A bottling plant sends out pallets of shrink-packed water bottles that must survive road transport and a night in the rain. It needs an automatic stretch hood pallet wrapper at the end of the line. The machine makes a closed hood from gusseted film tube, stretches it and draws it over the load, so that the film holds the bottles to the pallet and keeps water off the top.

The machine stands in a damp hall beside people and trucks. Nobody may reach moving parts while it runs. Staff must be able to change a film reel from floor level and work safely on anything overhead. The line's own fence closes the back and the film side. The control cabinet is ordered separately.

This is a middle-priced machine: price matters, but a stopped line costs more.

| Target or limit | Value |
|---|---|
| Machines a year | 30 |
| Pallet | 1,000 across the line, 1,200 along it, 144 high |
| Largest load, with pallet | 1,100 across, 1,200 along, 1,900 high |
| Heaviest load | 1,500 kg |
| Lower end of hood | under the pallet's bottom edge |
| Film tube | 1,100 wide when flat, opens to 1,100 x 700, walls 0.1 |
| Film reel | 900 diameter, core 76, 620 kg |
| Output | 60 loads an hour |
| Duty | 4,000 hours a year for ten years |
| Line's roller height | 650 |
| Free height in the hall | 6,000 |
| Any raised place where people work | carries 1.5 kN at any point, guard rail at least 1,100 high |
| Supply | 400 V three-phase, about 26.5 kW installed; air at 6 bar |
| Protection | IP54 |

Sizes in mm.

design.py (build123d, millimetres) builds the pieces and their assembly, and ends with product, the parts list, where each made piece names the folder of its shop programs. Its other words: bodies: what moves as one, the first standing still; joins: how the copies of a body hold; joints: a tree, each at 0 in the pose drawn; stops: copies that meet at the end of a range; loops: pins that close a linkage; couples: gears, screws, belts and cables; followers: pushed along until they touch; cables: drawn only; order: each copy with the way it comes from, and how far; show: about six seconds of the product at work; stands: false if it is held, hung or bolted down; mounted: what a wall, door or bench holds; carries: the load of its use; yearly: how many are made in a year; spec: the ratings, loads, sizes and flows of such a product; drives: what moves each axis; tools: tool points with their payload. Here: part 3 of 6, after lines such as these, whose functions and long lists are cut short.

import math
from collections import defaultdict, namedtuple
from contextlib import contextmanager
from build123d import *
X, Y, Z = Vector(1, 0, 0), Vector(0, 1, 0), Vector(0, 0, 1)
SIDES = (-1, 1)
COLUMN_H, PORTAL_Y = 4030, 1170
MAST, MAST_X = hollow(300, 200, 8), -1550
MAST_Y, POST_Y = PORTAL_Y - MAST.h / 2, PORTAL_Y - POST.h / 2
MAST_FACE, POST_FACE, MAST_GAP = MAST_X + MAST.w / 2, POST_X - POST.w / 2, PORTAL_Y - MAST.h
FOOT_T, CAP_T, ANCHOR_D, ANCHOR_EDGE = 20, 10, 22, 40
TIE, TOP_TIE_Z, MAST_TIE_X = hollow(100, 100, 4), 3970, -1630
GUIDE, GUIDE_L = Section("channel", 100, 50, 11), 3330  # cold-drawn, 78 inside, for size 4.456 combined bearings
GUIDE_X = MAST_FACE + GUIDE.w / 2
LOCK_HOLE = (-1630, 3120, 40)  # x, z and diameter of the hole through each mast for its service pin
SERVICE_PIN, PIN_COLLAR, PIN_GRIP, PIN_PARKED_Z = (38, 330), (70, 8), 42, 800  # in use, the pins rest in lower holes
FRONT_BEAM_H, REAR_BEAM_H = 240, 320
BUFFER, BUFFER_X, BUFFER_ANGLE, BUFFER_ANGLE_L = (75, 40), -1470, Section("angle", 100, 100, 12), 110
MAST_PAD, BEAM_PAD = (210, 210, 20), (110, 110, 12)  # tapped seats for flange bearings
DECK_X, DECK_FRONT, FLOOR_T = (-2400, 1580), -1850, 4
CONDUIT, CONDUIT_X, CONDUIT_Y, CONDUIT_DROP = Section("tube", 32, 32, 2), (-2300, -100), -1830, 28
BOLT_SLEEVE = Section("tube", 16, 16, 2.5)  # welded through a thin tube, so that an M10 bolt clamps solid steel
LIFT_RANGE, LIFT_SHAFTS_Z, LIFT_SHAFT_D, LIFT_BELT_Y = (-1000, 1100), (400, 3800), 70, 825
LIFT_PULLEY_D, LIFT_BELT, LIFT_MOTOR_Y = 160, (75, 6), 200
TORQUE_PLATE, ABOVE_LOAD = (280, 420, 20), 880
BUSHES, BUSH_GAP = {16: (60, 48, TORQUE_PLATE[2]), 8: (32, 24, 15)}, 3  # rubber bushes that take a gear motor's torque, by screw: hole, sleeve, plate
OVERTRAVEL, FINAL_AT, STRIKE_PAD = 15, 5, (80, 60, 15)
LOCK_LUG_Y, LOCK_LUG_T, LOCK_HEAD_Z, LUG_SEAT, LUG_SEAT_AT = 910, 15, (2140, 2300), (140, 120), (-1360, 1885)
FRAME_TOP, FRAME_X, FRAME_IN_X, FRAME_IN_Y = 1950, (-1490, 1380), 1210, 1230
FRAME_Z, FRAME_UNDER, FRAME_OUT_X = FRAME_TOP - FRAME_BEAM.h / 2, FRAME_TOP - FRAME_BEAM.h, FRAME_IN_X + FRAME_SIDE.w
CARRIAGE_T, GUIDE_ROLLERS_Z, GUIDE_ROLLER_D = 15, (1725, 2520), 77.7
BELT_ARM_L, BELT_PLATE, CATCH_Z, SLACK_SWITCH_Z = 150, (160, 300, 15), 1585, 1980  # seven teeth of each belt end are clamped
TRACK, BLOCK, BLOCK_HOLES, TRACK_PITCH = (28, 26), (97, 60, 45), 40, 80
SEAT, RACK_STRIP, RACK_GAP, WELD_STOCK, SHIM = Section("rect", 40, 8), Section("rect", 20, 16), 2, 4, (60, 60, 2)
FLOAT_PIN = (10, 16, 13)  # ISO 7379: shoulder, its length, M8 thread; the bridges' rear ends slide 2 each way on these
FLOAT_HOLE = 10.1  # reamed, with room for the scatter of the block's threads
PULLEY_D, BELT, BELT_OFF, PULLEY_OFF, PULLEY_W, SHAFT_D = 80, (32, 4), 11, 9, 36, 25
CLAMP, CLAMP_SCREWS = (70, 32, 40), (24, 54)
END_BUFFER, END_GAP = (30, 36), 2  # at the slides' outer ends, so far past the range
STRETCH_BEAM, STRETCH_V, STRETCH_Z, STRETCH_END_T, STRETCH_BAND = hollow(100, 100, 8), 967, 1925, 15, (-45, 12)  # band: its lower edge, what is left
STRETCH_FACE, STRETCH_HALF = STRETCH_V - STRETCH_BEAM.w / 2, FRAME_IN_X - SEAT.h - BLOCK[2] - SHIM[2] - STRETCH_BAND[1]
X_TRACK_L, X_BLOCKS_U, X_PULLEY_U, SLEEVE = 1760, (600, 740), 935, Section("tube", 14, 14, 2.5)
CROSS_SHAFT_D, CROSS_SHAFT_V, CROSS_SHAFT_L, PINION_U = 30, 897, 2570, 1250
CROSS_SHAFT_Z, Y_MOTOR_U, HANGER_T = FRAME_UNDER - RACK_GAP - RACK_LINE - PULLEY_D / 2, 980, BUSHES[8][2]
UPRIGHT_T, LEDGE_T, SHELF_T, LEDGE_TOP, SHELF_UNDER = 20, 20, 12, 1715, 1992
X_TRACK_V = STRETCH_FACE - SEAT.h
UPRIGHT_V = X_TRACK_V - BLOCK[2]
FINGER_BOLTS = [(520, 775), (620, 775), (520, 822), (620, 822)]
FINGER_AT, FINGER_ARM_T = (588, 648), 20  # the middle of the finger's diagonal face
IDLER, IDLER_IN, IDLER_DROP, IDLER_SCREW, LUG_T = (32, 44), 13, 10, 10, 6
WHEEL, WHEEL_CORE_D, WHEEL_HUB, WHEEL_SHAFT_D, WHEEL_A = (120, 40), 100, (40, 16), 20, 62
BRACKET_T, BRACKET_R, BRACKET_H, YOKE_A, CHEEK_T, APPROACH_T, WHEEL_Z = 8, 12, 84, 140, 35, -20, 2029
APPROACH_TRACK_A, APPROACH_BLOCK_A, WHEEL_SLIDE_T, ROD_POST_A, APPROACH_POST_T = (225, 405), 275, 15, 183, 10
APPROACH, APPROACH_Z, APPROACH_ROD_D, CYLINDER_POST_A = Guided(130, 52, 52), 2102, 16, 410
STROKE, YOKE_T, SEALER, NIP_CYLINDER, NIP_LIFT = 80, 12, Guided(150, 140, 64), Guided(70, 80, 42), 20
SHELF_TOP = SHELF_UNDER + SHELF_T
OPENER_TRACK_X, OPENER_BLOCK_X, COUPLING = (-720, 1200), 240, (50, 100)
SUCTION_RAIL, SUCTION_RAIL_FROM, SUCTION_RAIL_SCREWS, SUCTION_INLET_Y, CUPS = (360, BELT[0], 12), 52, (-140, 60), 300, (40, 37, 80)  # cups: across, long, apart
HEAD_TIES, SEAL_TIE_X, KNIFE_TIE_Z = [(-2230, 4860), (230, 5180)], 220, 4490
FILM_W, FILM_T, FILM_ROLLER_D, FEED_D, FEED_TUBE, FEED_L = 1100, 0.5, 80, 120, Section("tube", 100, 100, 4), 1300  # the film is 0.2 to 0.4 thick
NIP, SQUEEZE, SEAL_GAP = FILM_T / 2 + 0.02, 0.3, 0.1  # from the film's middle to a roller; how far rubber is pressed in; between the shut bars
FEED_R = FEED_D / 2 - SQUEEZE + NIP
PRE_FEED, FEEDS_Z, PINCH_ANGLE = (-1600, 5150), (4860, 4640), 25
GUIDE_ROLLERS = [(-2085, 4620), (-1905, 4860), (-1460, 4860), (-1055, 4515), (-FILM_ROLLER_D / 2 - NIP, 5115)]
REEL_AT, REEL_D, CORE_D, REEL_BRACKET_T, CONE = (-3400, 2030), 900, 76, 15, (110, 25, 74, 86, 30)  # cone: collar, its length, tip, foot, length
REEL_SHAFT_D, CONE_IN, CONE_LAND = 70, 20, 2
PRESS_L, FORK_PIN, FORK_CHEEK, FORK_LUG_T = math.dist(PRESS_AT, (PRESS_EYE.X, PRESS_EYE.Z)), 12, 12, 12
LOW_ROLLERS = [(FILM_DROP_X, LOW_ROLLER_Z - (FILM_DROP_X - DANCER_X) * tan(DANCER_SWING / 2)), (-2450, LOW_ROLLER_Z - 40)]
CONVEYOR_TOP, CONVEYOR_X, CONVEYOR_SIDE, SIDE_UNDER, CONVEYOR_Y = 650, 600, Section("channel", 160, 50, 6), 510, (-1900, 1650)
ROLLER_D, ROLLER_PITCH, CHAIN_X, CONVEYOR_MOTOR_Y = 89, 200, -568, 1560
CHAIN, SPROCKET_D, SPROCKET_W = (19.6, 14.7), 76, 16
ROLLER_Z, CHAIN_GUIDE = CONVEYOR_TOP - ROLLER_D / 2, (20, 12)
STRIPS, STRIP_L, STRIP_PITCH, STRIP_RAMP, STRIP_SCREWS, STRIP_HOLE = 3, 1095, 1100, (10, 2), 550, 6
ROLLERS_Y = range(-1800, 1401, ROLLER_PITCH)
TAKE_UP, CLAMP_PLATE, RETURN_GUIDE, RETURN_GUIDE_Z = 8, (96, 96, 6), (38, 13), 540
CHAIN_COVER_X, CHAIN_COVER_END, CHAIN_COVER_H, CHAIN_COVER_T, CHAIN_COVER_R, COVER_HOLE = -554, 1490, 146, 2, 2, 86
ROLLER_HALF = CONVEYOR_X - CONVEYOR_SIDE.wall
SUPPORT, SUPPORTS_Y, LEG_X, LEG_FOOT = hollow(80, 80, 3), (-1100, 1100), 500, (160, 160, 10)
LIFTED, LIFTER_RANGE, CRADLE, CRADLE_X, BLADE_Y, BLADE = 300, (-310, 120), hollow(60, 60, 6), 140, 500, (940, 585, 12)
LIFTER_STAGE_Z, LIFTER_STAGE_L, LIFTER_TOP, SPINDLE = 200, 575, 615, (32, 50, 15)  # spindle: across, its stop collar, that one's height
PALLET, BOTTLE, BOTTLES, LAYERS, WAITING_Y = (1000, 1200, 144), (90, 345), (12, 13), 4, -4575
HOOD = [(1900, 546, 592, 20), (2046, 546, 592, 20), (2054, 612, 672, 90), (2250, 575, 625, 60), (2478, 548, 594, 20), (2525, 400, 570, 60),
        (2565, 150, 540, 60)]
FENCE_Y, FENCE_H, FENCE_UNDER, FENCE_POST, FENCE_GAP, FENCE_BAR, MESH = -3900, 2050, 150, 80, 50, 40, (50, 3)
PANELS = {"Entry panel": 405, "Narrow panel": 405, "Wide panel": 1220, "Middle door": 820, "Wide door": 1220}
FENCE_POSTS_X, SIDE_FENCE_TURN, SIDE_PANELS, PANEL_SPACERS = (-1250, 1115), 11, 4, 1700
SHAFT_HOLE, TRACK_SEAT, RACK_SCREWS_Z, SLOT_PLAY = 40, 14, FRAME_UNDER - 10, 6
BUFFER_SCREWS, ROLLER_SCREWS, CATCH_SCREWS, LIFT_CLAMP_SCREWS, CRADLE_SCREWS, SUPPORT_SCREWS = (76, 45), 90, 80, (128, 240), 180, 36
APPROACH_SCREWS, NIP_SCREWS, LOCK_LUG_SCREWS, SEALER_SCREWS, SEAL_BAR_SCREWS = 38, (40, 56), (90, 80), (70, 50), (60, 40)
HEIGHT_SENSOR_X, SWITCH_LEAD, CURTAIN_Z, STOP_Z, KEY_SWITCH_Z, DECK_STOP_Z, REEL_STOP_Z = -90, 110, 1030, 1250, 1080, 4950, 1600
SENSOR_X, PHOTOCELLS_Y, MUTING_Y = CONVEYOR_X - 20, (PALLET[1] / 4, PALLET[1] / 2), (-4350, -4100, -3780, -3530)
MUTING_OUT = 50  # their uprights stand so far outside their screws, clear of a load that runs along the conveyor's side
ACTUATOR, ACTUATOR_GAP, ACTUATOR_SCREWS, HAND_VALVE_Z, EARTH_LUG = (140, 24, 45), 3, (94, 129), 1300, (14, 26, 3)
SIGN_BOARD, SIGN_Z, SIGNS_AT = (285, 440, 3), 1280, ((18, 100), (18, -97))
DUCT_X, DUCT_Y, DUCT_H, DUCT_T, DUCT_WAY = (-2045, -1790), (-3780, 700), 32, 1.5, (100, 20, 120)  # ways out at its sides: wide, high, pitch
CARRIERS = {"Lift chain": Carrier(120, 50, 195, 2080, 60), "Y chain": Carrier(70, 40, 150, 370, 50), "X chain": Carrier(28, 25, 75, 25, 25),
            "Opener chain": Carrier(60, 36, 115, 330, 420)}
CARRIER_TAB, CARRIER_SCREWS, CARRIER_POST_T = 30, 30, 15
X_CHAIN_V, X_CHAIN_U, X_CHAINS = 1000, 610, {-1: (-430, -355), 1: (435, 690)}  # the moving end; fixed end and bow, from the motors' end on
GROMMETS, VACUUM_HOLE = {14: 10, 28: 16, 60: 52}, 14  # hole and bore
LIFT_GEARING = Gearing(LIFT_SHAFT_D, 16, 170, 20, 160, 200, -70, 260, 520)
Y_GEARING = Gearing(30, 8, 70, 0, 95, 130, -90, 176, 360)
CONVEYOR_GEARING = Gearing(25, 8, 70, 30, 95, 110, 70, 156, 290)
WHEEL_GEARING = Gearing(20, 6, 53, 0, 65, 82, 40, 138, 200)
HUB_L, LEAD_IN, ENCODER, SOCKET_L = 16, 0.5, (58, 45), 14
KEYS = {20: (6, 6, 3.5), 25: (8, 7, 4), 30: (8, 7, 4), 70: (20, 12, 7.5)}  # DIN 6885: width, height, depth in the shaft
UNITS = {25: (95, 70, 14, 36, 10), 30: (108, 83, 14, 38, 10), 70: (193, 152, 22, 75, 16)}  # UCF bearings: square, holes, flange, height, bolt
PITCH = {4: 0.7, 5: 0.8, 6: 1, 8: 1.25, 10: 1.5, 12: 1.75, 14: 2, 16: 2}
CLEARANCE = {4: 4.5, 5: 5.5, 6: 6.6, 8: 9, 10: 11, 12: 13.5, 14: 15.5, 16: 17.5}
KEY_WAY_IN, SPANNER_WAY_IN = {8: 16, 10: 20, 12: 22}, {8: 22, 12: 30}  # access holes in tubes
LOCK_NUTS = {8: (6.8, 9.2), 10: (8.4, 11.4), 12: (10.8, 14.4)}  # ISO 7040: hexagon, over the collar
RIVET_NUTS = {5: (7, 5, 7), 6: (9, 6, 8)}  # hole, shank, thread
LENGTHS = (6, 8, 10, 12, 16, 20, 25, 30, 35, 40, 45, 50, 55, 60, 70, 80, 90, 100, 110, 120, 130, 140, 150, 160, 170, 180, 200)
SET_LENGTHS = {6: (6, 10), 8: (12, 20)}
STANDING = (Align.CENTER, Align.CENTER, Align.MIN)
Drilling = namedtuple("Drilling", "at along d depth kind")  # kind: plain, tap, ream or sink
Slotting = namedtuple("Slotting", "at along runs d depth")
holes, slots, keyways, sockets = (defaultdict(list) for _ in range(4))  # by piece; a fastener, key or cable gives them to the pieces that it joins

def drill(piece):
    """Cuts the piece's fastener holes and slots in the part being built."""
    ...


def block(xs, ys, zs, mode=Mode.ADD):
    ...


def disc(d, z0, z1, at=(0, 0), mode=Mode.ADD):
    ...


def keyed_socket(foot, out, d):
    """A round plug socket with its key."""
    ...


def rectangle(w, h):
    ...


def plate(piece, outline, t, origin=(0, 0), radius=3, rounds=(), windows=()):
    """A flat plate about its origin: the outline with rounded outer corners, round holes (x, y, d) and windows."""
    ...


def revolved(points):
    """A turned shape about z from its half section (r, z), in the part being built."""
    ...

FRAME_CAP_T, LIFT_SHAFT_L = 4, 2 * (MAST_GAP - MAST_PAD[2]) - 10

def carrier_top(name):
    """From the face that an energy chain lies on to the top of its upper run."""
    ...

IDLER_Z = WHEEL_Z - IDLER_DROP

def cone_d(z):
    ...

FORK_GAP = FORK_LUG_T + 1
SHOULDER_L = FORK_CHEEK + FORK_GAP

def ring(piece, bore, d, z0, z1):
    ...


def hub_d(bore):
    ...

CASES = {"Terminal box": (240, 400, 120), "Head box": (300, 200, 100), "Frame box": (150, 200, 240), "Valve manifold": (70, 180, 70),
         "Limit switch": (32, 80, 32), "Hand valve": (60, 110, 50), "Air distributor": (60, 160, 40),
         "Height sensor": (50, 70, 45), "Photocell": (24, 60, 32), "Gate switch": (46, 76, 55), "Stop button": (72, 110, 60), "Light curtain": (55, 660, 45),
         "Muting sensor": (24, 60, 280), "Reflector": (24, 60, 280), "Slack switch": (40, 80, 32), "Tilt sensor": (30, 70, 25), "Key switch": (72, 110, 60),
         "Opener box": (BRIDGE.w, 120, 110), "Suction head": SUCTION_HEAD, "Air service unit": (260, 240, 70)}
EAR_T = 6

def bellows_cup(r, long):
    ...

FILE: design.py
def make_case(piece):
    """A housing on z = 0, with a lid seam and an ear at each end; a muting upright has a foot toward -x instead."""
    w, h, deep = CASES[piece]
    with BuildPart() as part:
        with BuildSketch():
            RectangleRounded(w, h, 4)
        extrude(amount=deep)
        if piece in ("Muting sensor", "Reflector"):
            block((-MUTING_OUT - w / 2, 0), (-h / 2, h / 2), (0, EAR_T))
        else:
            for s in SIDES:
                block((-8, 8), (s * h / 2, s * (h / 2 - 18)), (EAR_T, deep), Mode.SUBTRACT)
        if piece.endswith("box"):
            with BuildSketch(Plane.XY.offset(deep - 20)):
                Rectangle(w + 2, h + 2)
                RectangleRounded(w - 4, h - 4, 4, mode=Mode.SUBTRACT)
            extrude(amount=2, mode=Mode.SUBTRACT)
        elif piece == "Stop button":
            revolved([(0, deep), (12, deep), (12, deep + 12), (22, deep + 14), (18, deep + 24), (0, deep + 27)])
        elif piece == "Valve manifold":
            with Locations((0, 0, deep)), GridLocations(1, 24, 1, 6):
                Box(w - 10, 20, 14, align=STANDING)
        elif piece == "Hand valve":
            disc(30, deep, deep + 20)
            block((-70, 0), (-6, 6), (deep + 10, deep + 20))
        elif piece == "Air service unit":
            with Locations(Plane((0, -h / 2, deep / 2), x_dir=X, z_dir=-Y)), GridLocations(170, 1, 2, 1):
                Cylinder(30, 120, align=STANDING)
            disc(60, deep, deep + 25, (0, 40))
        elif piece in ("Photocell", "Muting sensor", "Reflector"):  # they look across the conveyor, toward -x
            with Locations(Plane((-w / 2, 0, deep - (26 if piece == "Reflector" else 12)), z_dir=-X)):
                disc(50 if piece == "Reflector" else 18, 0, 6)
        elif piece == "Slack switch":  # its sprung roller bears on the belt, above the clamp
            reach = FRAME_OUT_X + BELT_ARM_L + MAST_X + (LIFT_PULLEY_D + LIFT_BELT[1]) / 2 + 10.1
            block((-75, 0), (-5, 5), (10, 20))
            block((-75, -65), (-5, 5), (reach, 20))
            with Locations(Plane((-70, 0, reach), z_dir=Y)):
                Cylinder(10, 30)
        elif piece == "Key switch":
            disc(30, deep, deep + 10)
            block((-1.5, 1.5), (-12, 12), (deep + 10, deep + 35))
        elif piece == "Light curtain":  # the end cap holds the muting lamp; a clamp lies round the bar under it
            block((-w / 2 - 3, w / 2 + 3), (h / 2 - 115, h / 2 - 85), (0, deep + 3))
            block((-w / 2, w / 2), (h / 2 - 42, h / 2 - 40), (deep - 2, deep), Mode.SUBTRACT)
            disc(16, deep, deep + 6, (0, h / 2 - 30))
        elif piece == "Suction head":
            across, long, apart = CUPS
            with Locations(*[Plane((w / 2, s * apart / 2, deep / 2), z_dir=X) for s in SIDES]):
                add(bellows_cup(across / 2, long))
        elif piece not in ("Air distributor", "Tilt sensor"):
            disc(18, deep, deep + 8)
        for socket in sockets[piece]:
            keyed_socket(*socket)
        drill(piece)
    return part.part


def make_switch_actuator():
    """Its coded nose faces -x at the origin."""
    long, wide, high = ACTUATOR
    with BuildPart() as part:
        block((0, long), (-wide / 2, wide / 2), (0, EAR_T))
        block((0, 30), (-wide / 2, wide / 2), (0, high))
        drill("Switch actuator")
    return part.part


def make_earth_lug():
    """Its barrel points along x."""
    wide, long, t = EARTH_LUG
    with BuildPart() as part:
        disc(wide, 0, t)
        block((0, long), (-4, 4), (0, t))
        block((long - 12, long), (-4, 4), (0, 8))
        drill("Earth lug")
    return part.part


def make_grommet(d):
    """Its collar on z = 0, its plug 0.3 larger than the hole."""
    with BuildPart() as part:
        disc(d + 4, 0, 3)
        disc(d + 0.3, -8, 0)
        disc(GROMMETS[d], -8, 3, mode=Mode.SUBTRACT)
    return part.part


def make_conduit_clip():
    """Its foot on z = 0; the conduit lies along x."""
    with BuildPart() as part:
        block((-10, 10), (-20, 20), (0, CONDUIT_DROP + 11))
        with Locations(Plane((0, 0, CONDUIT_DROP), z_dir=X)):
            Cylinder(CONDUIT.w / 2, 20, mode=Mode.SUBTRACT)
        disc(10, EAR_T, CONDUIT_DROP, mode=Mode.SUBTRACT)
        drill("Conduit clip")
    return part.part


def make_carrier_end(name, end):
    """An energy chain's end bracket, about its screws, with the links that never bend; they run toward +x."""
    c = CARRIERS[name]
    start, long, wall = CARRIER_TAB / 2, getattr(c, end), 4 if c.wide > 40 else 2.5
    links = max(1, round(long / (1.3 * c.high)))
    with BuildPart() as part:
        block((-start, start), (-c.wide / 2, c.wide / 2), (0, EAR_T))
        block((start, start + long), (-c.wide / 2, c.wide / 2), (0, c.high))
        block((start, start + long), (wall - c.wide / 2, c.wide / 2 - wall), (wall, c.high - wall), Mode.SUBTRACT)
        with Locations((start + long / 2, 0, c.high / 2)), GridLocations(long / links, 1, links, 1):
            Box(long / links / 2, c.wide - 2 * wall, c.high, mode=Mode.SUBTRACT)
        if links > 1:
            with Locations((start + long / 2, 0, c.high / 2)), GridLocations(long / links, c.wide, links - 1, 2):
                Box(2, 2, c.high, mode=Mode.SUBTRACT)
        drill(f"{name} {end} end")
    return part.part

def make_floor_duct():
    """Base and cover as one, with ways out along both sides"""
    wide, long, (way_w, way_h, pitch) = DUCT_X[1] - DUCT_X[0], DUCT_Y[1] - DUCT_Y[0], DUCT_WAY
    with BuildPart() as part:
        Box(wide, long, DUCT_H, align=STANDING)
        with Locations((0, 0, DUCT_T)):
            Box(wide - 2 * DUCT_T, long, DUCT_H - 2 * DUCT_T, align=STANDING, mode=Mode.SUBTRACT)
        with Locations((0, 0, DUCT_T)), GridLocations(1, pitch, 1, long // pitch):
            Box(wide, way_w, way_h, align=STANDING, mode=Mode.SUBTRACT)
        with GridLocations(wide - 20, long - 100, 2, 2):
            Cylinder(4.5, DUCT_H, align=STANDING, mode=Mode.SUBTRACT)
    return part.part


def make_panel(piece):
    """Welded mesh in a tube frame, with two spacers toward each post, or on a door a handle at +x. An entry panel's post is at -x."""
    w, h, (pitch, wire) = PANELS[piece], FENCE_H - FENCE_UNDER, MESH
    across, up = round((w - 2 * FENCE_BAR) / pitch), round((h - 2 * FENCE_BAR) / pitch)
    dx, dy = (w - 2 * FENCE_BAR) / across, (h - 2 * FENCE_BAR) / up
    meshes = [Wire.make_rect(dx - wire, dy - wire, Plane((p.position.X, p.position.Y, 0))) for p in GridLocations(dx, dy, across, up).local_locations]
    with BuildPart() as part:
        with BuildSketch():
            Rectangle(w, h)
            Rectangle(w - 2 * FENCE_BAR, h - 2 * FENCE_BAR, mode=Mode.SUBTRACT)
        extrude(amount=FENCE_BAR / 2, both=True)
        if piece.endswith("door"):
            stile = ((w - FENCE_BAR) / 2 - 10, (w - FENCE_BAR) / 2 + 10)
            block(stile, (-90, 90), (FENCE_BAR / 2, FENCE_BAR / 2 + 55))
            block(stile, (-70, 70), (FENCE_BAR / 2, FENCE_BAR / 2 + 38), Mode.SUBTRACT)
        else:
            posts = SIDES[:1] if piece == "Entry panel" else SIDES
            with Locations(*[(s * (w + FENCE_GAP) / 2, 0) for s in posts]), GridLocations(1, PANEL_SPACERS, 1, 2):
                Box(FENCE_GAP, 30, 30)
        drill(piece)
        add(Solid.extrude(Face(Wire.make_rect(w - 2 * FENCE_BAR + 4, h - 2 * FENCE_BAR + 4), meshes), Z * wire).moved(Pos(0, 0, FENCE_BAR / 2 - wire)),
            clean=False)
    return part.part


def make_fence_post():
    with BuildPart() as part:
        block((-75, 75), (-75, 75), (0, 8))
        with BuildSketch(Plane.XY.offset(8)):
            RectangleRounded(FENCE_POST, FENCE_POST, 6)
        extrude(amount=FENCE_H - 8)
        with GridLocations(116, 116, 2, 2):
            Cylinder(6, 20, mode=Mode.SUBTRACT)
        drill("Fence post")
    return part.part


def make_sign_board():
    return plate("Sign board", rectangle(*SIGN_BOARD[:2]), SIGN_BOARD[2])


def make_warning_sign():
    return plate("Warning sign", [(-110, -80), (110, -80), (110, -5), (100, 0), (118, 6), (0, 215), (-118, 6), (-100, 0), (-110, -5)], 1, radius=0)


def make_no_entry_sign():
    return ring("No entry sign", 0, 225, 0, 1)


def make_pallet():
    w, long, high = PALLET
    with BuildPart() as part:
        with GridLocations((w - 120) / 2, 1, 3, 1):
            Box(120, long, 22, align=STANDING)
        with Locations((0, 0, 22)), GridLocations((w - 120) / 2, (long - 145) / 2, 3, 3):
            Box(120, 145, 78, align=STANDING)
        with Locations((0, 0, 100)), GridLocations(1, (long - 145) / 2, 1, 3):
            Box(w, 145, 22, align=STANDING)
        with Locations((0, 0, high - 22)), GridLocations((w - 120) / 6, 1, 7, 1):
            Box(120, long, 22, align=STANDING)
    return part.part


def make_bottle_layer():
    """The outer row of bottles round a block for the others"""
    (pitch, high), (across, along) = BOTTLE, BOTTLES
    half_x, half_y = pitch * (across - 1) / 2, pitch * (along - 1) / 2
    with BuildPart() as bottle:
        revolved([(0, 0), (36, 0), (44, 14), (44, 150), (40, 172), (44, 195), (44, 245), (34, 285), (14, 320), (15, high), (0, high)])
    with BuildPart() as part:
        block((-half_x - 1, half_x + 1), (-half_y - 1, half_y + 1), (0, 240))
        block((60 - half_x, half_x - 60), (60 - half_y, half_y - 60), (240, high))
        grid = GridLocations(pitch, pitch, across, along).local_locations
        with Locations(*[p for p in grid if abs(p.position.X) > half_x - 1 or abs(p.position.Y) > half_y - 1]):
            add(bottle.part)
    return part.part


def make_top_sheet():
    return plate("Top sheet", rectangle(1060, 1150), 2, radius=10)


def make_hood():
    """The hood, half drawn down, with a fold that lies on the load's rim. Its rows are height, half width, half length and corner radius."""
    with BuildPart() as part:
        for wall, mode in ((0, Mode.ADD), (1, Mode.SUBTRACT)):
            for (z, w, long, r), shift in zip(HOOD, (-1, 1, 1, 0, -1, -1, -1)):
                with BuildSketch(Plane.XY.offset(z - HOOD[0][0] + wall * shift)):
                    RectangleRounded(2 * (w - wall), 2 * (long - wall), r - wall)
            loft(ruled=True, mode=mode)
        z, w, long, r = HOOD[4]
        with BuildSketch(Plane.XY.offset(z - HOOD[0][0] - 2)):
            RectangleRounded(2 * w - 1, 2 * long - 1, r)
            Rectangle(2 * w - 100, 2 * long - 100, mode=Mode.SUBTRACT)
        extrude(amount=0.8)
    return part.part


def make_film_reel():
    """The mouths of its card core are widened by the cones."""
    half, deep = FILM_W / 2, CONE_IN - CONE[4] * (CORE_D - CONE[2]) / (CONE[3] - CONE[2])
    with BuildPart() as part:
        disc(REEL_D, -half, half)
        disc(CORE_D, -half, half, mode=Mode.SUBTRACT)
        with Locations(*[Plane(Z * (s * half), z_dir=-Z * s) for s in SIDES]):
            Cone(cone_d(0) / 2, CORE_D / 2, deep, align=STANDING, mode=Mode.SUBTRACT)
    return part.part


def make_film_web():
    """From the reel over the rollers to the knife; a negative radius is passed clockwise."""
    small = FILM_ROLLER_D / 2 + NIP
    turns = [(REEL_AT, -REEL_D / 2 - NIP), *[(p, small) for p in LOW_ROLLERS], *[(p, -small) for p in GUIDE_ROLLERS[:2]], (PRE_FEED, -FEED_R),
             *[(p, small) for p in GUIDE_ROLLERS[2:4]], (GUIDE_ROLLERS[4], -small), ((0, KNIFE_TIE_Z - 85), 0)]
    runs = []
    for (p, r), (q, s) in zip(turns, turns[1:]):
        gap = Vector(q) - Vector(p)
        left = Z.cross(gap.normalized().rotate(Axis.Z, -math.degrees(math.asin((s - r) / gap.length))))
        runs.append((Vector(p) - left * r, Vector(q) - left * s, left))
    with BuildPart() as part:
        with BuildSketch():
            with BuildLine():
                for side in (-FILM_T / 2, FILM_T / 2):
                    for (a, b, left), after in zip(runs, runs[1:] + [None]):
                        Line(a + left * side, b + left * side)
                        if after:
                            TangentArc(b + left * side, after[0] + after[2] * side, tangent=b - a)
                for p, left in ((runs[0][0], runs[0][2]), (runs[-1][1], runs[-1][2])):
                    Line(p - left * (FILM_T / 2), p + left * (FILM_T / 2))
            make_face()
        extrude(amount=FILM_W / 2, both=True)
    return part.part


# ---------------------------------------------------------------- placing, fastening and the order of assembly

places, where, bodies = defaultdict(list), {}, defaultdict(list, frame=[])
joins, joints, stops, loops, couples, followers, drives, order, floor_copies = ([] for _ in range(9))
now = {"site": Location(), "body": "frame", "steps": order}
V = Vector


@contextmanager
def using(**changes):
    before = dict(now)
    now.update(changes)
    yield
    now.update(before)


def turned(s):
    """The same unit on the other side, half a turn about the machine's middle."""
    return Rot(0, 0, 0 if s > 0 else 180)


def point(p, frame=None):
    return ((frame or now["site"]) * Pos(V(p))).position


def way(v, frame=None):
    return point(v, frame) - point((0, 0, 0), frame)


def numbers(v):
    return [round(c, 6) + 0.0 for c in v]


def at(origin, z=Z, x=None):
    return Plane(V(origin), x_dir=x or (Y if abs(V(z).X) > 0.99 else X), z_dir=z).location


def flat(origin, u, v, thick):
    """A plate with its x along u and its y along v, from origin to origin + thick."""
    normal = u.cross(v)
    return at(V(origin) + (thick if normal.dot(thick) < 0 else V()), normal, u)


def copy(piece, place, body=None):
    places[piece].append(now["site"] * place)
    name = f"{piece}-{len(places[piece])}"
    where[name] = places[piece][-1]
    bodies[body or now["body"]].append(name)
    return name


def step(names, come, travel):
    first = not now["steps"] or all("group" in s for s in now["steps"])
    now["steps"].append({"put": list(names)} if first else {"put": list(names), "in_place": come} if isinstance(come, str) else
                        {"put": list(names), "from": numbers(way(come)), "travel": travel})


def put(piece, place, come=Z, weld=(), body=None, travel=300, **others):
    name = copy(piece, place, body)
    step([name], come, travel)
    for kind, partners in dict(others, weld=weld).items():
        joins.extend([name, other, kind] for other in ([partners] if isinstance(partners, str) else partners))
    return name


def put_unit(come, *parts, travel=300):
    names = [copy(*part) for part in parts]
    step(names, come, travel)
    return names


@contextmanager
def group(name, come=Z, travel=600):
    steps = []
    with using(steps=steps):
        yield
    now["steps"].append({"group": name, "steps": steps})
    step(["@" + name], come, travel)


def middle_of(h):
    return h.at + h.along * (h.depth / 2)


def hole(name, start, along, d, depth, kind="plain"):
    back, piece = where[name].inverse() * now["site"], name.rpartition("-")[0]
    new = Drilling(V(numbers(point(start, back))), V(numbers(way(along, back))), d, depth, kind)
    if not any((middle_of(h) - middle_of(new)).length < 0.01 and h.d == d for h in holes[piece]):
        holes[piece].append(new)


def slot(name, start, along, runs, d, depth):
    """A slot in a plate or sheet, by which what is screwed to it is set or finds its place."""
    back, piece = where[name].inverse() * now["site"], name.rpartition("-")[0]
    new = Slotting(*(V(numbers(v)) for v in (point(start, back), way(along, back), way(runs, back))), d, depth)
    if not any((middle_of(s) - middle_of(new)).length < 0.01 for s in slots[piece]):
        slots[piece].append(new)


def bolts(d, points, come, *stack, nut=False, head=None, clear=10, aside=None, tube=0, slotted=(None, None), wide=None):
    """Screws from come through a stack of (copy, thickness); the last copy is tapped, blind if it has no thickness, unless a nut follows.
    The nut may lie inside a tube of that depth, or come from the side, along the vector nut.
    Where the straight way is shut, each screw is brought in from aside(point).
    A layer without a copy has its hole already, like a sleeve's bore. slotted: a plate of the stack, and the way its slots run. wide: the holes, if not ISO 273 medium."""
    head, wide = head or ("Bolt" if d >= 10 else "Screw"), wide or CLEARANCE[d]
    come, (last, last_t) = V(come), stack[-1]
    grip = sum(t for _, t in stack[:-1])
    need = grip + (last_t + LOCK_NUTS[d][1] + 0.5 if nut else d)
    length, screws, nuts = min(n for n in LENGTHS if n >= need), [], []
    for p in map(V, points):
        screws.append(copy(f"{head} M{d}x{length}", at(p, come, come.cross(Z).normalized() if abs(come.Z) < 0.9 else X)))
        for k, (name, t) in enumerate(stack):
            start = p - come * sum(t for _, t in stack[:k])
            if k == len(stack) - 1 and not nut:
                hole(name, start, -come, d, t or length - grip + 2 * PITCH[d], "tap")
            elif name and name == slotted[0]:
                slot(name, start, -come, slotted[1], wide, t)
            elif name:
                hole(name, start, -come, wide, t, "sink" if head == "Sunk screw" and not k else "plain")
        if nut:
            nuts.append(copy(f"Lock nut M{d}", at(p - come * (grip + last_t), -come)))
        if tube:
            hole(last, p - come * (grip + tube), come, SPANNER_WAY_IN[d], last_t)
    if aside:
        now["steps"].extend({"put": [name], "path": [numbers(way(come * (length + clear))), numbers(way(aside(V(p))))]} for name, p in zip(screws, points))
    else:
        step(screws, come, length + clear)
    if nut and nut is not True:
        now["steps"].append({"put": nuts, "path": [numbers(way(-come * 25)), numbers(way(nut))]})
    elif nut:
        step(nuts, -come, 120 if tube else 25)


def sleeves(piece, points, come, tube, deep, section=BOLT_SLEEVE):
    """Sleeves welded flush through both walls of a tube."""
    for p in points:
        hole(tube, p, -come, section.w + 0.2, deep)
        put(piece, at(p, -come), come, tube, travel=150)


def tube_bolts(d, points, come, first, deep, wall, *rest, floor=None, **words):
    """Screws that bear inside a tube's far wall; they and the key pass a wider hole in the near wall, and in the floor above it."""
    for p in points:
        hole(first, p, -come, KEY_WAY_IN[d], wall)
        if floor:
            hole(floor, V(p) + come * FLOOR_T, -come, KEY_WAY_IN[d], FLOOR_T)
    bolts(d, [V(p) - come * (deep - wall) for p in points], come, (first, wall), *rest, head="Screw", clear=deep + 20, **words)


def threads_for(d, points, out, wall, t):
    """What each screw goes into: the wall, or a rivet nut where the wall is thinner than the screw."""
    if not t or t >= d:
        return [[(wall, t)] for _ in points]
    outer, shank, thread = RIVET_NUTS[d]
    for p in points:
        hole(wall, p, -out, outer, t)
    nuts = [put(f"Rivet nut M{d}", at(p, out), out, travel=30, crimp=wall) for p in points]
    return [[(nut, shank), (nut, thread)] for nut in nuts]


def fasten(piece, place, d, points, out, wall, t, foot=EAR_T, come=None, clear=10):
    """A small fitting, screwed through its foot to a wall."""
    seats = threads_for(d, points, out, wall, t)
    name = put(piece, place, come or out, travel=150)
    for p, seat in zip(points, seats):
        bolts(d, [p + out * foot], out, (name, foot), *seat, clear=clear)
    return name


def square(centre, u, v, a, b=None):
    return [V(centre) + u * x + v * y for x, y in rectangle(a, b or a)]


def row(centre, along, pitch, count):
    return [V(centre) + along * (pitch * (k - (count - 1) / 2)) for k in range(count)]


def pair(centre, along, apart):
    return row(centre, along, apart, 2)


def key(axle, centre, axis, side, d, length):
    z = round(point(centre, where[axle].inverse() * now["site"]).Z, 3)
    if (z, length) not in keyways[axle.rpartition("-")[0]]:
        keyways[axle.rpartition("-")[0]].append((z, length))
    put(f"Key {KEYS[d][0]}x{length}", at(V(centre) + side * (d / 2 - KEYS[d][2]), side, axis), side, travel=20)


def set_screw(hub, centre, axis, side, d, outer=None):
    size, outer = (8 if d > 30 else 6), outer or hub_d(d)
    length = max(n for n in SET_LENGTHS[size] if n <= (outer - d) / 2)
    hole(hub, V(centre) + side * (outer / 2), -side, size, (outer - d) / 2 + 1.5, "tap")
    put(f"Set screw M{size}x{length}", at(V(centre) + side * (d / 2 + length), side, axis), side, travel=length + 10)


def fork_pin(clevis, lug, centre):
    """A shoulder screw through a fork and its lug, along y."""
    face = V(centre) + Y * (FORK_GAP / 2 + FORK_CHEEK)
    hole(clevis, face, -Y, FORK_PIN, FORK_CHEEK)
    hole(lug, V(centre) + Y * (FORK_LUG_T / 2), -Y, FORK_PIN, FORK_LUG_T, "ream")
    hole(clevis, face - Y * SHOULDER_L, -Y, 10, FORK_CHEEK, "tap")
    put("Shoulder screw", at(face, Y), Y, travel=60)


def joint(kind, name, origin, axis, limits=None, on=None, **words):
    joints.append({"name": name, "type": kind, "on": on or now["body"], "moves": name, "at": numbers(point(origin)), "axis": numbers(way(axis)),
                   **({"range": list(limits)} if limits else {}), **words})
    return name


def drive(name, by, rated, speed, brake=True, peak=1.6):
    drives.append({"joint": name, "by": list(by), "rated": rated, "peak": round(peak * rated), "speed": speed, "brake": brake})


def per_mm(d):
    return round(360 / (math.pi * d), 5)


def gear_motor(piece, face, axis, toward, side, body, come=None):
    return put_unit(come or axis, (piece, at(face, axis, toward)), (piece + " shaft", at(face, axis, side), body))


def fix_motor(motor, g, face, axis, toward, wall, t):
    top = g.stand + g.wide
    bolts(g.screw, square(V(face) + axis * top, toward, axis.cross(toward), g.square), axis, (motor, top), (wall, t))


def lock_motor(sleeve, g, face, axis, side, body):
    with using(body=body):
        set_screw(sleeve, V(face) + axis * (g.stand + g.wide + HUB_L / 2), axis, side, g.bore)


def motor_key(axle, g, face, axis, side):
    key(axle, V(face) + axis * (g.stand + g.wide / 2), axis, side, g.bore, 100 if g.bore > 30 else 50)


def torque_bushes(motor, g, face, axis, toward, wall):
    """The gear motor rides on its shaft; four rubber bushes in a plate take its torque."""
    d, (outer, _, t) = g.screw, BUSHES[g.screw]
    for p in square(face, toward, axis.cross(toward), g.square):
        hole(wall, p - axis * BUSH_GAP, -axis, outer, t)
        rubber, sleeve = put_unit(-axis, (f"Bush rubber {d}", at(p, -axis)), (f"Bush sleeve {d}", at(p, -axis)), travel=40)
        joins.append([rubber, wall, "press"])
        bolts(d, [p - axis * (t + 2 * BUSH_GAP)], -axis, (sleeve, t + 2 * BUSH_GAP), (motor, None))


def flange_bearing(d, face, axis, side, body, come=None):
    return put_unit(come or axis, (f"Flange bearing {d}", at(face, axis, side)), (f"Bearing insert {d}", at(face, axis, side), body), travel=140)


def lock_bearing(insert, d, face, axis, side, body):
    with using(body=body):
        set_screw(insert, V(face) + axis * (UNITS[d][3] - 6), axis, side, d, hub_d(d) - 6)


def fix_bearing(housing, d, face, axis, side, wall, t, free=None):
    """Where the straight way is shut, the bolts come in from both sides along free."""
    _, apart, flange, _, size = UNITS[d]
    outward = (lambda p: free * (4 * (p - face).dot(free))) if free else None
    bolts(size, square(face + axis * flange, side, axis.cross(side), apart), axis, (housing, flange), (wall, t), aside=outward)


def whole_bearing(d, face, axis, side, body, wall, t, free=None):
    housing, insert = flange_bearing(d, face, axis, side, body)
    fix_bearing(housing, d, face, axis, side, wall, t, free)
    lock_bearing(insert, d, face, axis, side, body)


def pulley(axle, face, inward, side):
    """A keyed belt pulley beside a face."""
    key(axle, V(face) + inward * (PULLEY_OFF + (PULLEY_W + HUB_L) / 2), inward, side, SHAFT_D, 45)
    return at(V(face) + inward * PULLEY_OFF, inward, side)


def lock_pulley(name, face, inward, side):
    set_screw(name, V(face) + inward * (PULLEY_OFF + PULLEY_W + HUB_L / 2), inward, inward.cross(side), SHAFT_D)


def idler_pulley(name, face, inward, axis, wall, t, pieces=("Idler hub", "Idler pulley"), long=PULLEY_OFF + PULLEY_W + 1, **words):
    joint("hinge", name, face, axis)
    hub, rim = put_unit(inward, (pieces[0], at(face, inward)), (pieces[1], at(V(face) + inward * PULLEY_OFF, inward), name), travel=100)
    bolts(12, [V(face) + inward * long], inward, (hub, long), (wall, t), nut=True, **words)
    return rim


def track_screws(track, centre, inward, along, length, blocks, seat, wall, t):
    """A screw in each hole of a rail; the blocks are pushed toward its middle for those that they cover."""
    points = row(V(centre) + inward * TRACK_SEAT, along, TRACK_PITCH, length // TRACK_PITCH)
    spots = {name: (point((0, 0, 0), now["site"].inverse() * where[name]) - centre).dot(along) for name in blocks}
    covered = [p for p in points if any(abs((p - centre).dot(along) - u) < BLOCK[0] / 2 + 7 for u in spots.values())]
    for batch in ([p for p in points if p not in covered], covered):
        bolts(8, batch, inward, (track, TRACK_SEAT), (seat, SEAT.h), (wall, t), clear=60)
    now["steps"][-1]["aside"] = {name: numbers(way(along * math.copysign(400, -u))) for name, u in spots.items()}


def end_buffer(centre, out, wall, t):
    fasten("End buffer", at(centre, out), 5, [V(centre)], out, wall, t, clear=END_BUFFER[1])


def earth_lug(centre, out, along, wall, t):
    fasten("Earth lug", at(centre, out, along), 6, [V(centre)], out, wall, t, EARTH_LUG[2])


def grommet(d, centre, out, wall):
    put(f"Grommet {d}", at(centre, out), out, travel=15, press=wall)


def switch_actuator(nose, along, wall, t):
    fasten("Switch actuator", at(nose, Z, along), 5, [V(nose) + along * u for u in ACTUATOR_SCREWS], Z, wall, t)


def belt(piece, a, b, across, start):
    return put(piece, at((V(a) + V(b)) / 2 + across * start, across, (V(b) - V(a)).normalized()), "wound")


def block_screws(centre, inward, along, name, held, t, clear=10, shim_from=None):
    face, shims = V(centre) + inward * BLOCK[2], []
    if shim_from:
        shims = [(put("Block shim", at(face, inward, along), shim_from, travel=120), SHIM[2])]
    bolts(8, square(face + inward * (t + SHIM[2] * len(shims)), along, inward.cross(along), BLOCK_HOLES), inward, (held, t), *shims, (name, None), clear=clear)


def float_pins(centre, inward, along, name, held, t):
    """Shoulder screws in a block, on which the plate slides, so that the two rails needn't be parallel."""
    (_, shoulder, thread), pins = FLOAT_PIN, []
    for p in square(V(centre) + inward * BLOCK[2], along, inward.cross(along), BLOCK_HOLES):
        hole(held, p + inward * (SHIM[2] + t), -inward, FLOAT_HOLE, t, "ream")
        hole(name, p, -inward, 8, thread + 2 * PITCH[8], "tap")
        pins.append(copy("Float pin", at(p + inward * shoulder, inward)))
    step(pins, inward, 180)


def belt_clamp(piece, centre, inward, up, come, held, t, gap=0):
    clamp = put(piece, at(centre, inward, up.cross(inward)), come, travel=100)
    bolts(8, row(V(centre) + inward * (BLOCK[2] + gap + t) + up * CLAMP_SCREWS[1], up.cross(inward), CLAMP_SCREWS[0], 3), inward, (held, t), (clamp, None))
    return clamp


def carrier_end(name, end, centre, out, along, wall, t, come=None):
    spots = pair(centre, out.cross(along), CARRIER_SCREWS) if CARRIERS[name].wide > 40 else [V(centre)]
    return fasten(f"{name} {end} end", at(centre, out, along), 6, spots, out, wall, t, come=come)


def case(piece, centre, out, up, wall, t, beside=0):
    return fasten(piece, at(centre, out, up.cross(out)) * Pos(beside, 0), 6, pair(centre, up, CASES[piece][1] - 18), out, wall, t)


def standing(piece, x, y, come=Z, weld=(), along=X):
    floor_copies.append(put(piece, at((x, y, 0), Z, along), come, weld))
    return floor_copies[-1]


def ends(s):
    return "rear" if s > 0 else "front"


def hands(s):
    return "right" if s > 0 else "left"


# ---------------------------------------------------------------- the machine, in the order in which it is put up


def mast_frame():
    with group("mast frame"):
        feet = {-1: standing("Mast foot", MAST_X, -MAST_Y)}
        masts = {-1: put("Front mast", at((MAST_X, -MAST_Y, FOOT_T)), Z, feet[-1])}
        ties = [put("Mast tie", at((x, -MAST_GAP, z), Y), Y, masts[-1]) for x, z in ((MAST_X, FOOT_T + TIE.h / 2), (MAST_TIE_X, TOP_TIE_Z))]
        masts[1] = put("Rear mast", at((MAST_X, MAST_Y, FOOT_T)), Y, ties)
        feet[1] = standing("Mast foot", MAST_X, MAST_Y, Y, masts[1])
        caps, pads = {}, {}
        for s in SIDES:
            for z in LIFT_SHAFTS_Z:
                pads[s, z] = put("Mast pad", at((MAST_X, s * MAST_GAP, z), -Y * s), -Y * s, masts[s])
            caps[s] = put("Mast cap", at((MAST_X, s * MAST_Y, COLUMN_H - CAP_T)), Z, masts[s])
            top = COLUMN_H - (REAR_BEAM_H if s > 0 else FRONT_BEAM_H) - 10
            put("Guide channel", at((GUIDE_X, s * (PORTAL_Y - GUIDE.h), top - GUIDE_L), Z, X * s), X, masts[s])
            for z in (LOCK_HOLE[1], PIN_PARKED_Z):
                for k in SIDES:
                    hole(masts[s], (LOCK_HOLE[0], s * MAST_Y + k * MAST.h / 2, z), -Y * k, LOCK_HOLE[2], MAST.wall)
        torque_plate = put("Torque plate", flat((MAST_X, LIFT_MOTOR_Y - BUSH_GAP, FOOT_T + TIE.h), X, Z, -Y * TORQUE_PLATE[2]), Z, ties[0])
    earth_lug((MAST_X - MAST.w / 2 - 40, MAST_Y, FOOT_T), Z, -X, feet[1], FOOT_T)
    return masts, caps, pads, torque_plate, ties[1]


def lift_stops(masts, z, facing):
    """Rubber buffers that meet the strike pads at height z."""
    leg, wall = BUFFER_ANGLE.w, BUFFER_ANGLE.wall
    top = z - facing * BUFFER[1] + (facing < 0) * wall
    for s in SIDES:
        heel, seat = V(BUFFER_X, s * PORTAL_Y, top), V(BUFFER_X, s * (FRAME_IN_Y - CARRIAGE_T / 2), z - facing * BUFFER[1])
        angle = put("Buffer angle", at(heel + X * (s * BUFFER_ANGLE_L / 2), -X * s, Y * s), Y * s)
        bolts(10, square(heel + Y * (s * wall) - Z * (leg - 20 - BUFFER_SCREWS[1] / 2), X, Z, *BUFFER_SCREWS), Y * s, (angle, wall), (masts[s], MAST.wall))
        buffer = put("Buffer", at(seat, Z * facing), Y * s)
        bolts(12, [seat - Z * (facing * wall)], -Z * facing, (angle, wall), (buffer, None))


def lift_switches(mast):
    """At each end: from the first switch on the lift must creep, or the brake drops; the second lies past the range and cuts the drive."""
    for s, head, end in zip(SIDES, LOCK_HEAD_Z, LIFT_RANGE):
        for past in (-SWITCH_LEAD, FINAL_AT):
            case("Limit switch", (LOCK_HOLE[0], MAST_GAP, head + end + s * past), -Y, Z, mast, MAST.wall)


def lock_lugs(masts, seats):
    """With the frame raised, the pins are moved to the upper holes, and the lugs are set down on them."""
    for s in SIDES:
        centre = V(LUG_SEAT_AT[0], s * LOCK_LUG_Y, LUG_SEAT_AT[1])
        with using(body="lift"):
            lug = put("Lock lug", flat(centre, X, Z, Y * (s * LOCK_LUG_T)), -X)
            bolts(12, square(centre + Y * (s * LOCK_LUG_T), X, Z, *LOCK_LUG_SCREWS), Y * s, (lug, LOCK_LUG_T), (seats[s], LOCK_LUG_T), clear=3,
                  aside=lambda p: Z * 600)
        face = V(LOCK_HOLE[0], s * PORTAL_Y, PIN_PARKED_Z - (LOCK_HOLE[2] - SERVICE_PIN[0]) / 2)
        with group(f"{ends(s)} service pin", Y * s, 350):
            pin = put("Service pin", at(face + Y * (s * (PIN_COLLAR[1] + PIN_GRIP)), -Y * s))
            put("Pin collar", at(face, Y * s), Y * s, pin)
        joins.append([pin, masts[s], "rests"])


def lift_shaft(name, piece, z, pads, torque_plate=None):
    centre, g, wide, half = V(MAST_X, 0, z), LIFT_GEARING, LIFT_BELT[0] + 10, MAST_GAP - MAST_PAD[2]
    face, pulleys, housings = centre + Y * LIFT_MOTOR_Y, {}, {}
    joint("hinge", name, centre, -Y)
    with group(name, -X):
        with using(body=name):
            axle = put(piece, at(centre - Y * (LIFT_SHAFT_L / 2), Y, X))
            if torque_plate:
                motor_key(axle, g, face, Y, X)
        if torque_plate:
            motor = put_unit(Y, ("Lift motor", at(face, Y, Z)), ("Lift motor shaft", at(face, Y, X), name), travel=900)
            lock_motor(motor[1], g, face, Y, Z, name)
        for s in SIDES:
            with using(body=name):
                key(axle, centre + Y * (s * LIFT_BELT_Y), Y, X, g.bore, 70)
                pulleys[s] = put("Lift pulley", at(centre + Y * (s * (LIFT_BELT_Y + wide / 2)), -Y * s, X), Y * s)
                set_screw(pulleys[s], centre + Y * (s * (LIFT_BELT_Y - wide / 2 - HUB_L / 2)), Y, Z * s, g.bore)
            housings[s], insert = flange_bearing(g.bore, centre + Y * (s * half), -Y * s, X, name, Y * s)
            lock_bearing(insert, g.bore, centre + Y * (s * half), -Y * s, X, name)
    for s in SIDES:
        fix_bearing(housings[s], g.bore, centre + Y * (s * half), -Y * s, X, pads[s, z], MAST_PAD[2], X)
    if torque_plate:
        torque_bushes(motor[0], g, face, Y, X, torque_plate)
        drive("lift", motor, 12800, 800)  # 1,025 N m on 160 mm pulleys
    return pulleys


def pallet_lifter():
    blade_z = CONVEYOR_TOP + LIFTED - BLADE[1]
    joint("slide", "lifter", (0, 0, blade_z), Z, LIFTER_RANGE, after={"lift": ABOVE_LOAD})
    joint("slide", "lifter stage", (0, 0, LIFTER_STAGE_Z), Z, [v / 2 for v in LIFTER_RANGE])
    base, stage, sleeve = put_unit(Z, ("Lifter column", at((0, 0, 0))), ("Lifter stage", at((0, 0, LIFTER_STAGE_Z)), "lifter stage"),
                                   ("Lifter sleeve", at((0, 0, blade_z)), "lifter"), travel=1000)
    couples.append({"follows": "lifter stage", "drive": "lifter", "ratio": 0.5, "between": [stage, sleeve], "unit": True})
    floor_copies.append(base)
    drive("lifter", (base, sleeve), 20000, 80)
    with using(body="lifter"):
        with group("cradle", Z, 700):
            first = put("Lifter blade", flat((0, -BLADE_Y - BLADE[2] / 2, blade_z), X, Z, Y * BLADE[2]))
            tubes = [put("Cradle tube", at((s * CRADLE_X, BLADE[2] / 2 - BLADE_Y, blade_z + CRADLE.h / 2), Y), Y, first) for s in SIDES]
            second = put("Lifter blade", flat((0, BLADE_Y - BLADE[2] / 2, blade_z), X, Z, Y * BLADE[2]), Y, tubes)
        for s, tube in zip(SIDES, tubes):
            bolts(8, pair((s * CRADLE_X, 0, blade_z - 15), Y, CRADLE_SCREWS), -Z, (sleeve, 15), (tube, CRADLE.wall))  # from below, where the tube is in compression
        earth_lug((0, BLADE_Y + BLADE[2] / 2, blade_z + 50), Y, -X, second, BLADE[2])
    return first, second


def strip_screws(centre, come, wall, t, strip, slotted=False):
    """Two screws through a wall into a strip of the chain's guides, tightened to 2 N m."""
    bolts(5, pair(centre, Y, STRIP_SCREWS), come, (wall, t), (strip, None), slotted=(wall if slotted else None, Y), wide=STRIP_HOLE)


def conveyor(name, ys):
    """One zone, whose rollers all lie on one chain. The infeed is the same zone, also driven at its downstream end."""
    (y0, y1), z, axles, rollers = CONVEYOR_Y, SIDE_UNDER + CONVEYOR_SIDE.w / 2, {}, {}
    face, g = V(-CONVEYOR_X, CONVEYOR_MOTOR_Y, ROLLER_Z), CONVEYOR_GEARING
    with group(name + " zone", Z, 1000):
        sides = {-1: put("Drive side", at((-CONVEYOR_X, y0, z), Y, Z))}
        top = V(CHAIN_X, (ROLLERS_Y[0] + CONVEYOR_MOTOR_Y) / 2, SIDE_UNDER + CONVEYOR_SIDE.w)
        for p in row(top, Y, STRIP_PITCH, STRIPS):
            guide = put("Chain guide", at(p - Z * CONVEYOR_SIDE.wall), X)  # keeps the upper run in mesh
            strip_screws(p, Z, sides[-1], CONVEYOR_SIDE.wall, guide)
        webs, (wide, high), guides = row((-ROLLER_HALF, top.Y, RETURN_GUIDE_Z), Y, STRIP_PITCH, STRIPS), RETURN_GUIDE, []
        for p in webs:
            guides.append(put("Return guide", at(p), X))  # carries the lower run
            strip_screws(p - V(CONVEYOR_SIDE.wall, 0, high / 2), -X, sides[-1], CONVEYOR_SIDE.wall, guides[-1])
        cover = put("Chain cover", at((CHAIN_COVER_X, 0, z)), X)
        for k, (p, guide) in enumerate(zip(webs, guides)):  # round holes locate the cover on the middle strip; it has slots at the others
            strip_screws(p + V(wide + CHAIN_COVER_T, 0, -high / 2), X, cover, CHAIN_COVER_T, guide, slotted=k != STRIPS // 2)
        for k, y in enumerate(ys, 1):
            body = joint("hinge", f"{name} roller {k}", (0, y, ROLLER_Z), -X)
            axles[y], rollers[body] = put_unit(X, ("Roller axle", at((0, y, ROLLER_Z), X)), ("Conveyor roller", at((0, y, ROLLER_Z), X), body))
            bolts(10, [(-CONVEYOR_X, y, ROLLER_Z)], -X, (sides[-1], CONVEYOR_SIDE.wall), (axles[y], None))
        joint("hinge", name, face, -X)
        hole(sides[-1], face, X, SHAFT_D + 2 * TAKE_UP + 3, CONVEYOR_SIDE.wall)
        for p in square(face, Y, Z, g.square):
            hole(sides[-1], p, X, CLEARANCE[g.screw] + 2 * TAKE_UP, CONVEYOR_SIDE.wall)
        clamp = put("Clamp plate", at(face + X * CONVEYOR_SIDE.wall, X), Y)
        with group(name + " drive shaft", X), using(body=name):
            start = V(CHAIN_X - SPROCKET_W / 2, face.Y, face.Z)
            axle = put("Sprocket shaft", at(start + X * (SPROCKET_W + HUB_L), -X, Y))
            motor_key(axle, g, face, -X, Y)
            key(axle, start + X * 15, X, Y, SHAFT_D, 25)
            sprocket = put("Sprocket", at(start, X, Y), X)
            set_screw(sprocket, start + X * (SPROCKET_W + HUB_L / 2), X, Z, SHAFT_D)
        motor = gear_motor("Conveyor motor", face, -X, Y, Y, name)
        bolts(g.screw, square(face + X * (CONVEYOR_SIDE.wall + CLAMP_PLATE[2]), Y, Z, g.square), X, (clamp, CLAMP_PLATE[2]), (None, CONVEYOR_SIDE.wall),
              (motor[0], None))
        lock_motor(motor[1], g, face, -X, Z, name)
        drive(name, motor, 85, 325)
        sides[1] = put("Plain side", at((CONVEYOR_X, y1, z), -Y, Z), X)
        for y in ys:
            bolts(10, [(CONVEYOR_X, y, ROLLER_Z)], X, (sides[1], CONVEYOR_SIDE.wall), (axles[y], None))
        for k, y in enumerate(SUPPORTS_Y, 1):
            with group(f"{name} support {k}", -Z):
                beam = put("Support beam", at((-CONVEYOR_X, y, SIDE_UNDER - SUPPORT.h / 2), X))
                for s in SIDES:
                    standing("Leg foot", s * LEG_X, y, Y, put("Support leg", at((s * LEG_X, y, LEG_FOOT[2])), Y, beam))
            for s in SIDES:
                tube_bolts(8, pair((s * (CONVEYOR_X - 28), y, SIDE_UNDER - SUPPORT.h), Y, SUPPORT_SCREWS), -Z, beam, SUPPORT.h, SUPPORT.wall,
                           (sides[s], CONVEYOR_SIDE.wall))
        earth_lug((-CONVEYOR_X, CONVEYOR_MOTOR_Y - 260, SIDE_UNDER + 50), -X, -Z, sides[-1], CONVEYOR_SIDE.wall)
        for y in PHOTOCELLS_Y:
            case("Photocell", (SENSOR_X, y, top.Z), Z, Y, sides[1], CONVEYOR_SIDE.wall)
    chain = belt("Chain", (0, ys[0], ROLLER_Z), (0, CONVEYOR_MOTOR_Y, ROLLER_Z), X, CHAIN_X - CHAIN[0] / 2)
    couples.extend({"follows": body, "drive": name, "between": [roller, sprocket], "belt": chain} for body, roller in rollers.items())
    return sides

def muting(sides):
    """Four beams across the infeed, at the height of the lowest bottles."""
    for y in MUTING_Y:
        for s, piece in zip(SIDES, ("Reflector", "Muting sensor")):
            case(piece, (s * SENSOR_X, y, SIDE_UNDER + CONVEYOR_SIDE.w), Z, Y * s, sides[s], CONVEYOR_SIDE.wall, MUTING_OUT)


def load(y, z, come, on=()):
    with group(f"load {len(places['Pallet']) + 1}", come, 1600):
        top = pallet = put("Pallet", at((0, y, z)))
        for k in range(LAYERS):
            top = put("Bottle layer", at((0, y, z + PALLET[2] + k * BOTTLE[1])), Z, rests=top)
        top = put("Top sheet", at((0, y, z + PALLET[2] + LAYERS * BOTTLE[1])), Z, rests=top)
    joins.extend([pallet, other, "rests"] for other in on)
    return pallet, top


def corner_unit(name, s, blocks, onward):
    """One finger with its carriage and gathering wheel; s is its side on the beam, and its energy chain runs onward."""
    u = X * s
    out, across, tip = (u + Y).normalized(), (u - Y).normalized(), u * FINGER_AT[0] + Y * FINGER_AT[1]
    spot = lambda a, t, z: tip + out * a + across * t + Z * z
    with group(name + " carriage", -Y):
        upright = put("Corner upright", flat(u * X_BLOCKS_U[0] + V(0, UPRIGHT_V, STRETCH_Z), u, Z, -Y * UPRIGHT_T))
        ledge = put("Corner ledge", flat(tip + Z * LEDGE_TOP, u, Y, -Z * LEDGE_T), -Z, upright)
        shelf = put("Corner shelf", flat(tip + Z * SHELF_UNDER, u, Y, Z * SHELF_T), Z, upright)
        cylinder_post = put("Cylinder post", at(spot(CYLINDER_POST_A, APPROACH_T, APPROACH_Z), out, Z.cross(out)), Z, shelf)
        chain_post = put("X chain post", flat(u * (X_CHAIN_U - CARRIER_POST_T / 2) + V(0, UPRIGHT_V - UPRIGHT_T, SHELF_TOP), Y, Z, u * CARRIER_POST_T), Z, shelf)
        clamp = belt_clamp("Chain anchor", u * (sum(X_BLOCKS_U) / 2) + V(0, X_TRACK_V, STRETCH_Z), -Y, Z * s, Y, upright, UPRIGHT_T)
        carrier_end("X chain", "moving", u * X_CHAIN_U + V(0, X_CHAIN_V, STRETCH_Z + STRETCH_BEAM.h / 2 + carrier_top("X chain")), -Z, onward, chain_post, None)
    for along, runner in zip(X_BLOCKS_U, blocks):
        block_screws(u * along + V(0, X_TRACK_V, STRETCH_Z), -Y, X, runner, upright, UPRIGHT_T)
    with group(name + " finger", -Y):
        arm = put("Finger arm", flat(tip + Z * LEDGE_TOP, u, Y, Z * FINGER_ARM_T))
        finger = put("Finger", at(spot(0, 0, LEDGE_TOP + FINGER_ARM_T), Z, Z.cross(out)), Z, arm)
        lugs = [put("Idler lug", flat(spot(-IDLER_IN, k * (IDLER[1] / 2 + 1), IDLER_Z), out, Z, across * (k * LUG_T)), -out, finger) for k in SIDES]
        idler = joint("hinge", name + " idler", spot(-IDLER_IN, 0, IDLER_Z), across)
        place = at(spot(-IDLER_IN, 0, IDLER_Z), across, Z)
        sleeve, _ = put_unit(Z, ("Idler sleeve", place), ("Finger idler", place, idler))
        bolts(IDLER_SCREW, [spot(-IDLER_IN, IDLER[1] / 2 + 1 + LUG_T, IDLER_Z)], across, (lugs[1], LUG_T), (sleeve, IDLER[1] + 2), (lugs[0], LUG_T),
              nut=True, head="Screw")
    bolts(12, [u * a + Y * b + Z * (LEDGE_TOP + FINGER_ARM_T) for a, b in FINGER_BOLTS], Z, (arm, FINGER_ARM_T), (ledge, LEDGE_T))

    face, g, line = spot(WHEEL_A, CHEEK_T, WHEEL_Z), WHEEL_GEARING, lambda a, z: spot(a, APPROACH_T, z)
    approach = joint("slide", name + " approach", line(APPROACH_BLOCK_A, SHELF_TOP), out, (0, STROKE))
    wheel = joint("hinge", name + " wheel", face, Z.cross(out), on=approach)
    middle = line(sum(APPROACH_TRACK_A) / 2, SHELF_TOP)
    track, runner = put_unit(Z, ("Approach track", at(middle, Z, out)), ("Approach block", at(line(APPROACH_BLOCK_A, SHELF_TOP), Z, out), approach))
    for s_out, spots in zip(SIDES, pair(middle + Z * TRACK_SEAT, out, TRACK_PITCH)):
        bolts(8, [spots], Z, (track, TRACK_SEAT), (shelf, SHELF_T), clear=60)
        if s_out < 0:
            now["steps"][-1]["aside"] = {runner: numbers(way(out * 75))}
    with group(name + " wheel unit", Z, 400):
        with using(body=approach):
            bracket = put("Wheel bracket", at(spot(0, 0, WHEEL_Z), across.cross(out), out))
            slide = put("Wheel slide", at(line(APPROACH_BLOCK_A, SHELF_TOP + BLOCK[2]), Z, out), out, bracket)
            rod_post = put("Rod post", at(line(ROD_POST_A, APPROACH_Z), out, Z.cross(out)), Z, slide)
            hole(bracket, face, -across, 30, BRACKET_T)
            flip = across.cross(-Z).dot(out) < 0
            motor = put_unit(across, ("Wheel motor", at(face + across * (g.wide * flip), -across if flip else across, -Z)),
                             ("Wheel motor shaft", at(face, across, out), wheel))
            fix_motor(motor[0], g, face, across, -Z, bracket, BRACKET_T)
        with using(body=wheel):
            with group(name + " wheel", -across):
                start = -WHEEL[1] / 2 - WHEEL_HUB[1]
                axle = put("Wheel shaft", at(spot(WHEEL_A, start, WHEEL_Z), across, out))
                motor_key(axle, g, face, across, out)
                key(axle, spot(WHEEL_A, 0, WHEEL_Z), across, out, g.bore, 32)
                core = put("Wheel core", at(spot(WHEEL_A, 0, WHEEL_Z), -across, out), -across)
                put("Wheel tread", at(spot(WHEEL_A, -WHEEL[1] / 2, WHEEL_Z), across, out), across, glue=core)
                set_screw(core, spot(WHEEL_A, start + WHEEL_HUB[1] / 2, WHEEL_Z), across, -out, g.bore, WHEEL_HUB[0])
        lock_motor(motor[1], g, face, across, -out, wheel)
    with using(body=approach):
        block_screws(line(APPROACH_BLOCK_A, SHELF_TOP), Z, out, runner, slide, WHEEL_SLIDE_T)
    rod_end, tail = line(ROD_POST_A + APPROACH_POST_T, APPROACH_Z), line(CYLINDER_POST_A, APPROACH_Z)
    cylinder = put_unit(Z, ("Approach cylinder", at(tail - out * APPROACH.length, -out, across)), ("Approach rod", at(rod_end, -out, across), approach))
    bolts(6, square(tail + out * APPROACH_POST_T, across, Z, APPROACH_SCREWS), out, (cylinder_post, APPROACH_POST_T), (cylinder[0], None))
    with using(body=approach):
        bolts(8, [rod_end - out * APPROACH_POST_T], -out, (rod_post, APPROACH_POST_T), (cylinder[1], None), head="Bolt")
    drive(approach, cylinder, 750, 200, False, 1)  # 40 mm bore at 6 bar
    drive(wheel, motor, 24, 764)
    return clamp


def cross_shaft(name, m, hanger, end_plates):
    """A stretch beam's Y drive: a shaft in two coupled halves, for a pinion at each end."""
    g, line = Y_GEARING, V(0, CROSS_SHAFT_V, CROSS_SHAFT_Z)
    face, body = line + X * (m * Y_MOTOR_U), joint("hinge", name + " shaft", line, X)
    hole(hanger, face - X * (m * BUSH_GAP), -X * m, SHAFT_HOLE, HANGER_T)
    motor = put_unit(-Y, ("Stretch Y motor", at(face + X * (g.wide * (m > 0)), -X, Z)), ("Stretch Y motor shaft", at(face, X * m, -Z), body))
    torque_bushes(motor[0], g, face, X * m, Y, hanger)
    axles, seats, first = {}, {s: line + X * (s * COUPLING[1] / 4) for s in SIDES}, len(bodies[body])
    with using(body=body):
        for s, piece in ((m, "Driven cross shaft"), (-m, "Plain cross shaft")):
            with group(f"{name} {piece.lower()}", -X * m, CROSS_SHAFT_L + 100):
                axles[s] = put(piece, at(line + X * s, X * s, -Z))
                key(axles[s], seats[s], X, -Z, g.bore, 32)
                if s == m:
                    motor_key(axles[s], g, face, X * m, -Z)
            if s == m:
                coupling = put(f"Shaft coupling {g.bore}", at(line, X, -Z), -X * m, travel=100)
        for s in SIDES:
            set_screw(coupling, seats[s], X, -Y, g.bore, COUPLING[0])
    loose, inserts, outer = bodies[body][first:], {}, lambda s: line + X * (s * (STRETCH_HALF + STRETCH_END_T))
    for s in (-m, m):  # each bearing comes from below, while the shaft is pushed back
        hole(end_plates[s], outer(s), -X * s, SHAFT_HOLE, STRETCH_END_T)
        housing, inserts[s] = flange_bearing(g.bore, outer(s), X * s, -Z, body, -Z)
        now["steps"][-1]["aside"] = {part: numbers(way(X * (-s * 135))) for part in loose}
        fix_bearing(housing, g.bore, outer(s), X * s, -Z, end_plates[s], STRETCH_END_T, Y)
    for s in SIDES:
        lock_bearing(inserts[s], g.bore, outer(s), X * s, -Z, body)
    lock_motor(motor[1], g, face, X * m, -Y, body)
    drive(name, motor, 5000, 250)  # 200 N m on 80 mm pinions
    return axles


def pinions(r, axles, rack):
    name, line = f"stretch y {ends(r)}", V(0, CROSS_SHAFT_V, CROSS_SHAFT_Z)
    with using(body=name + " shaft", site=turned(r)):
        for s in SIDES:
            key(axles[s], line + X * (s * (PINION_U + 10)), X, -Z, CROSS_SHAFT_D, 32)
            pinion = put("Pinion", at(line + X * (s * PINION_U), X * s, -Z), X * s, travel=100)
            set_screw(pinion, line + X * (s * (CROSS_SHAFT_L / 2 - 12)), X, -Y * s, CROSS_SHAFT_D)
    couples.append({"follows": name + " shaft", "drive": name, "ratio": per_mm(PULLEY_D), "between": [pinion, rack], "unit": True})
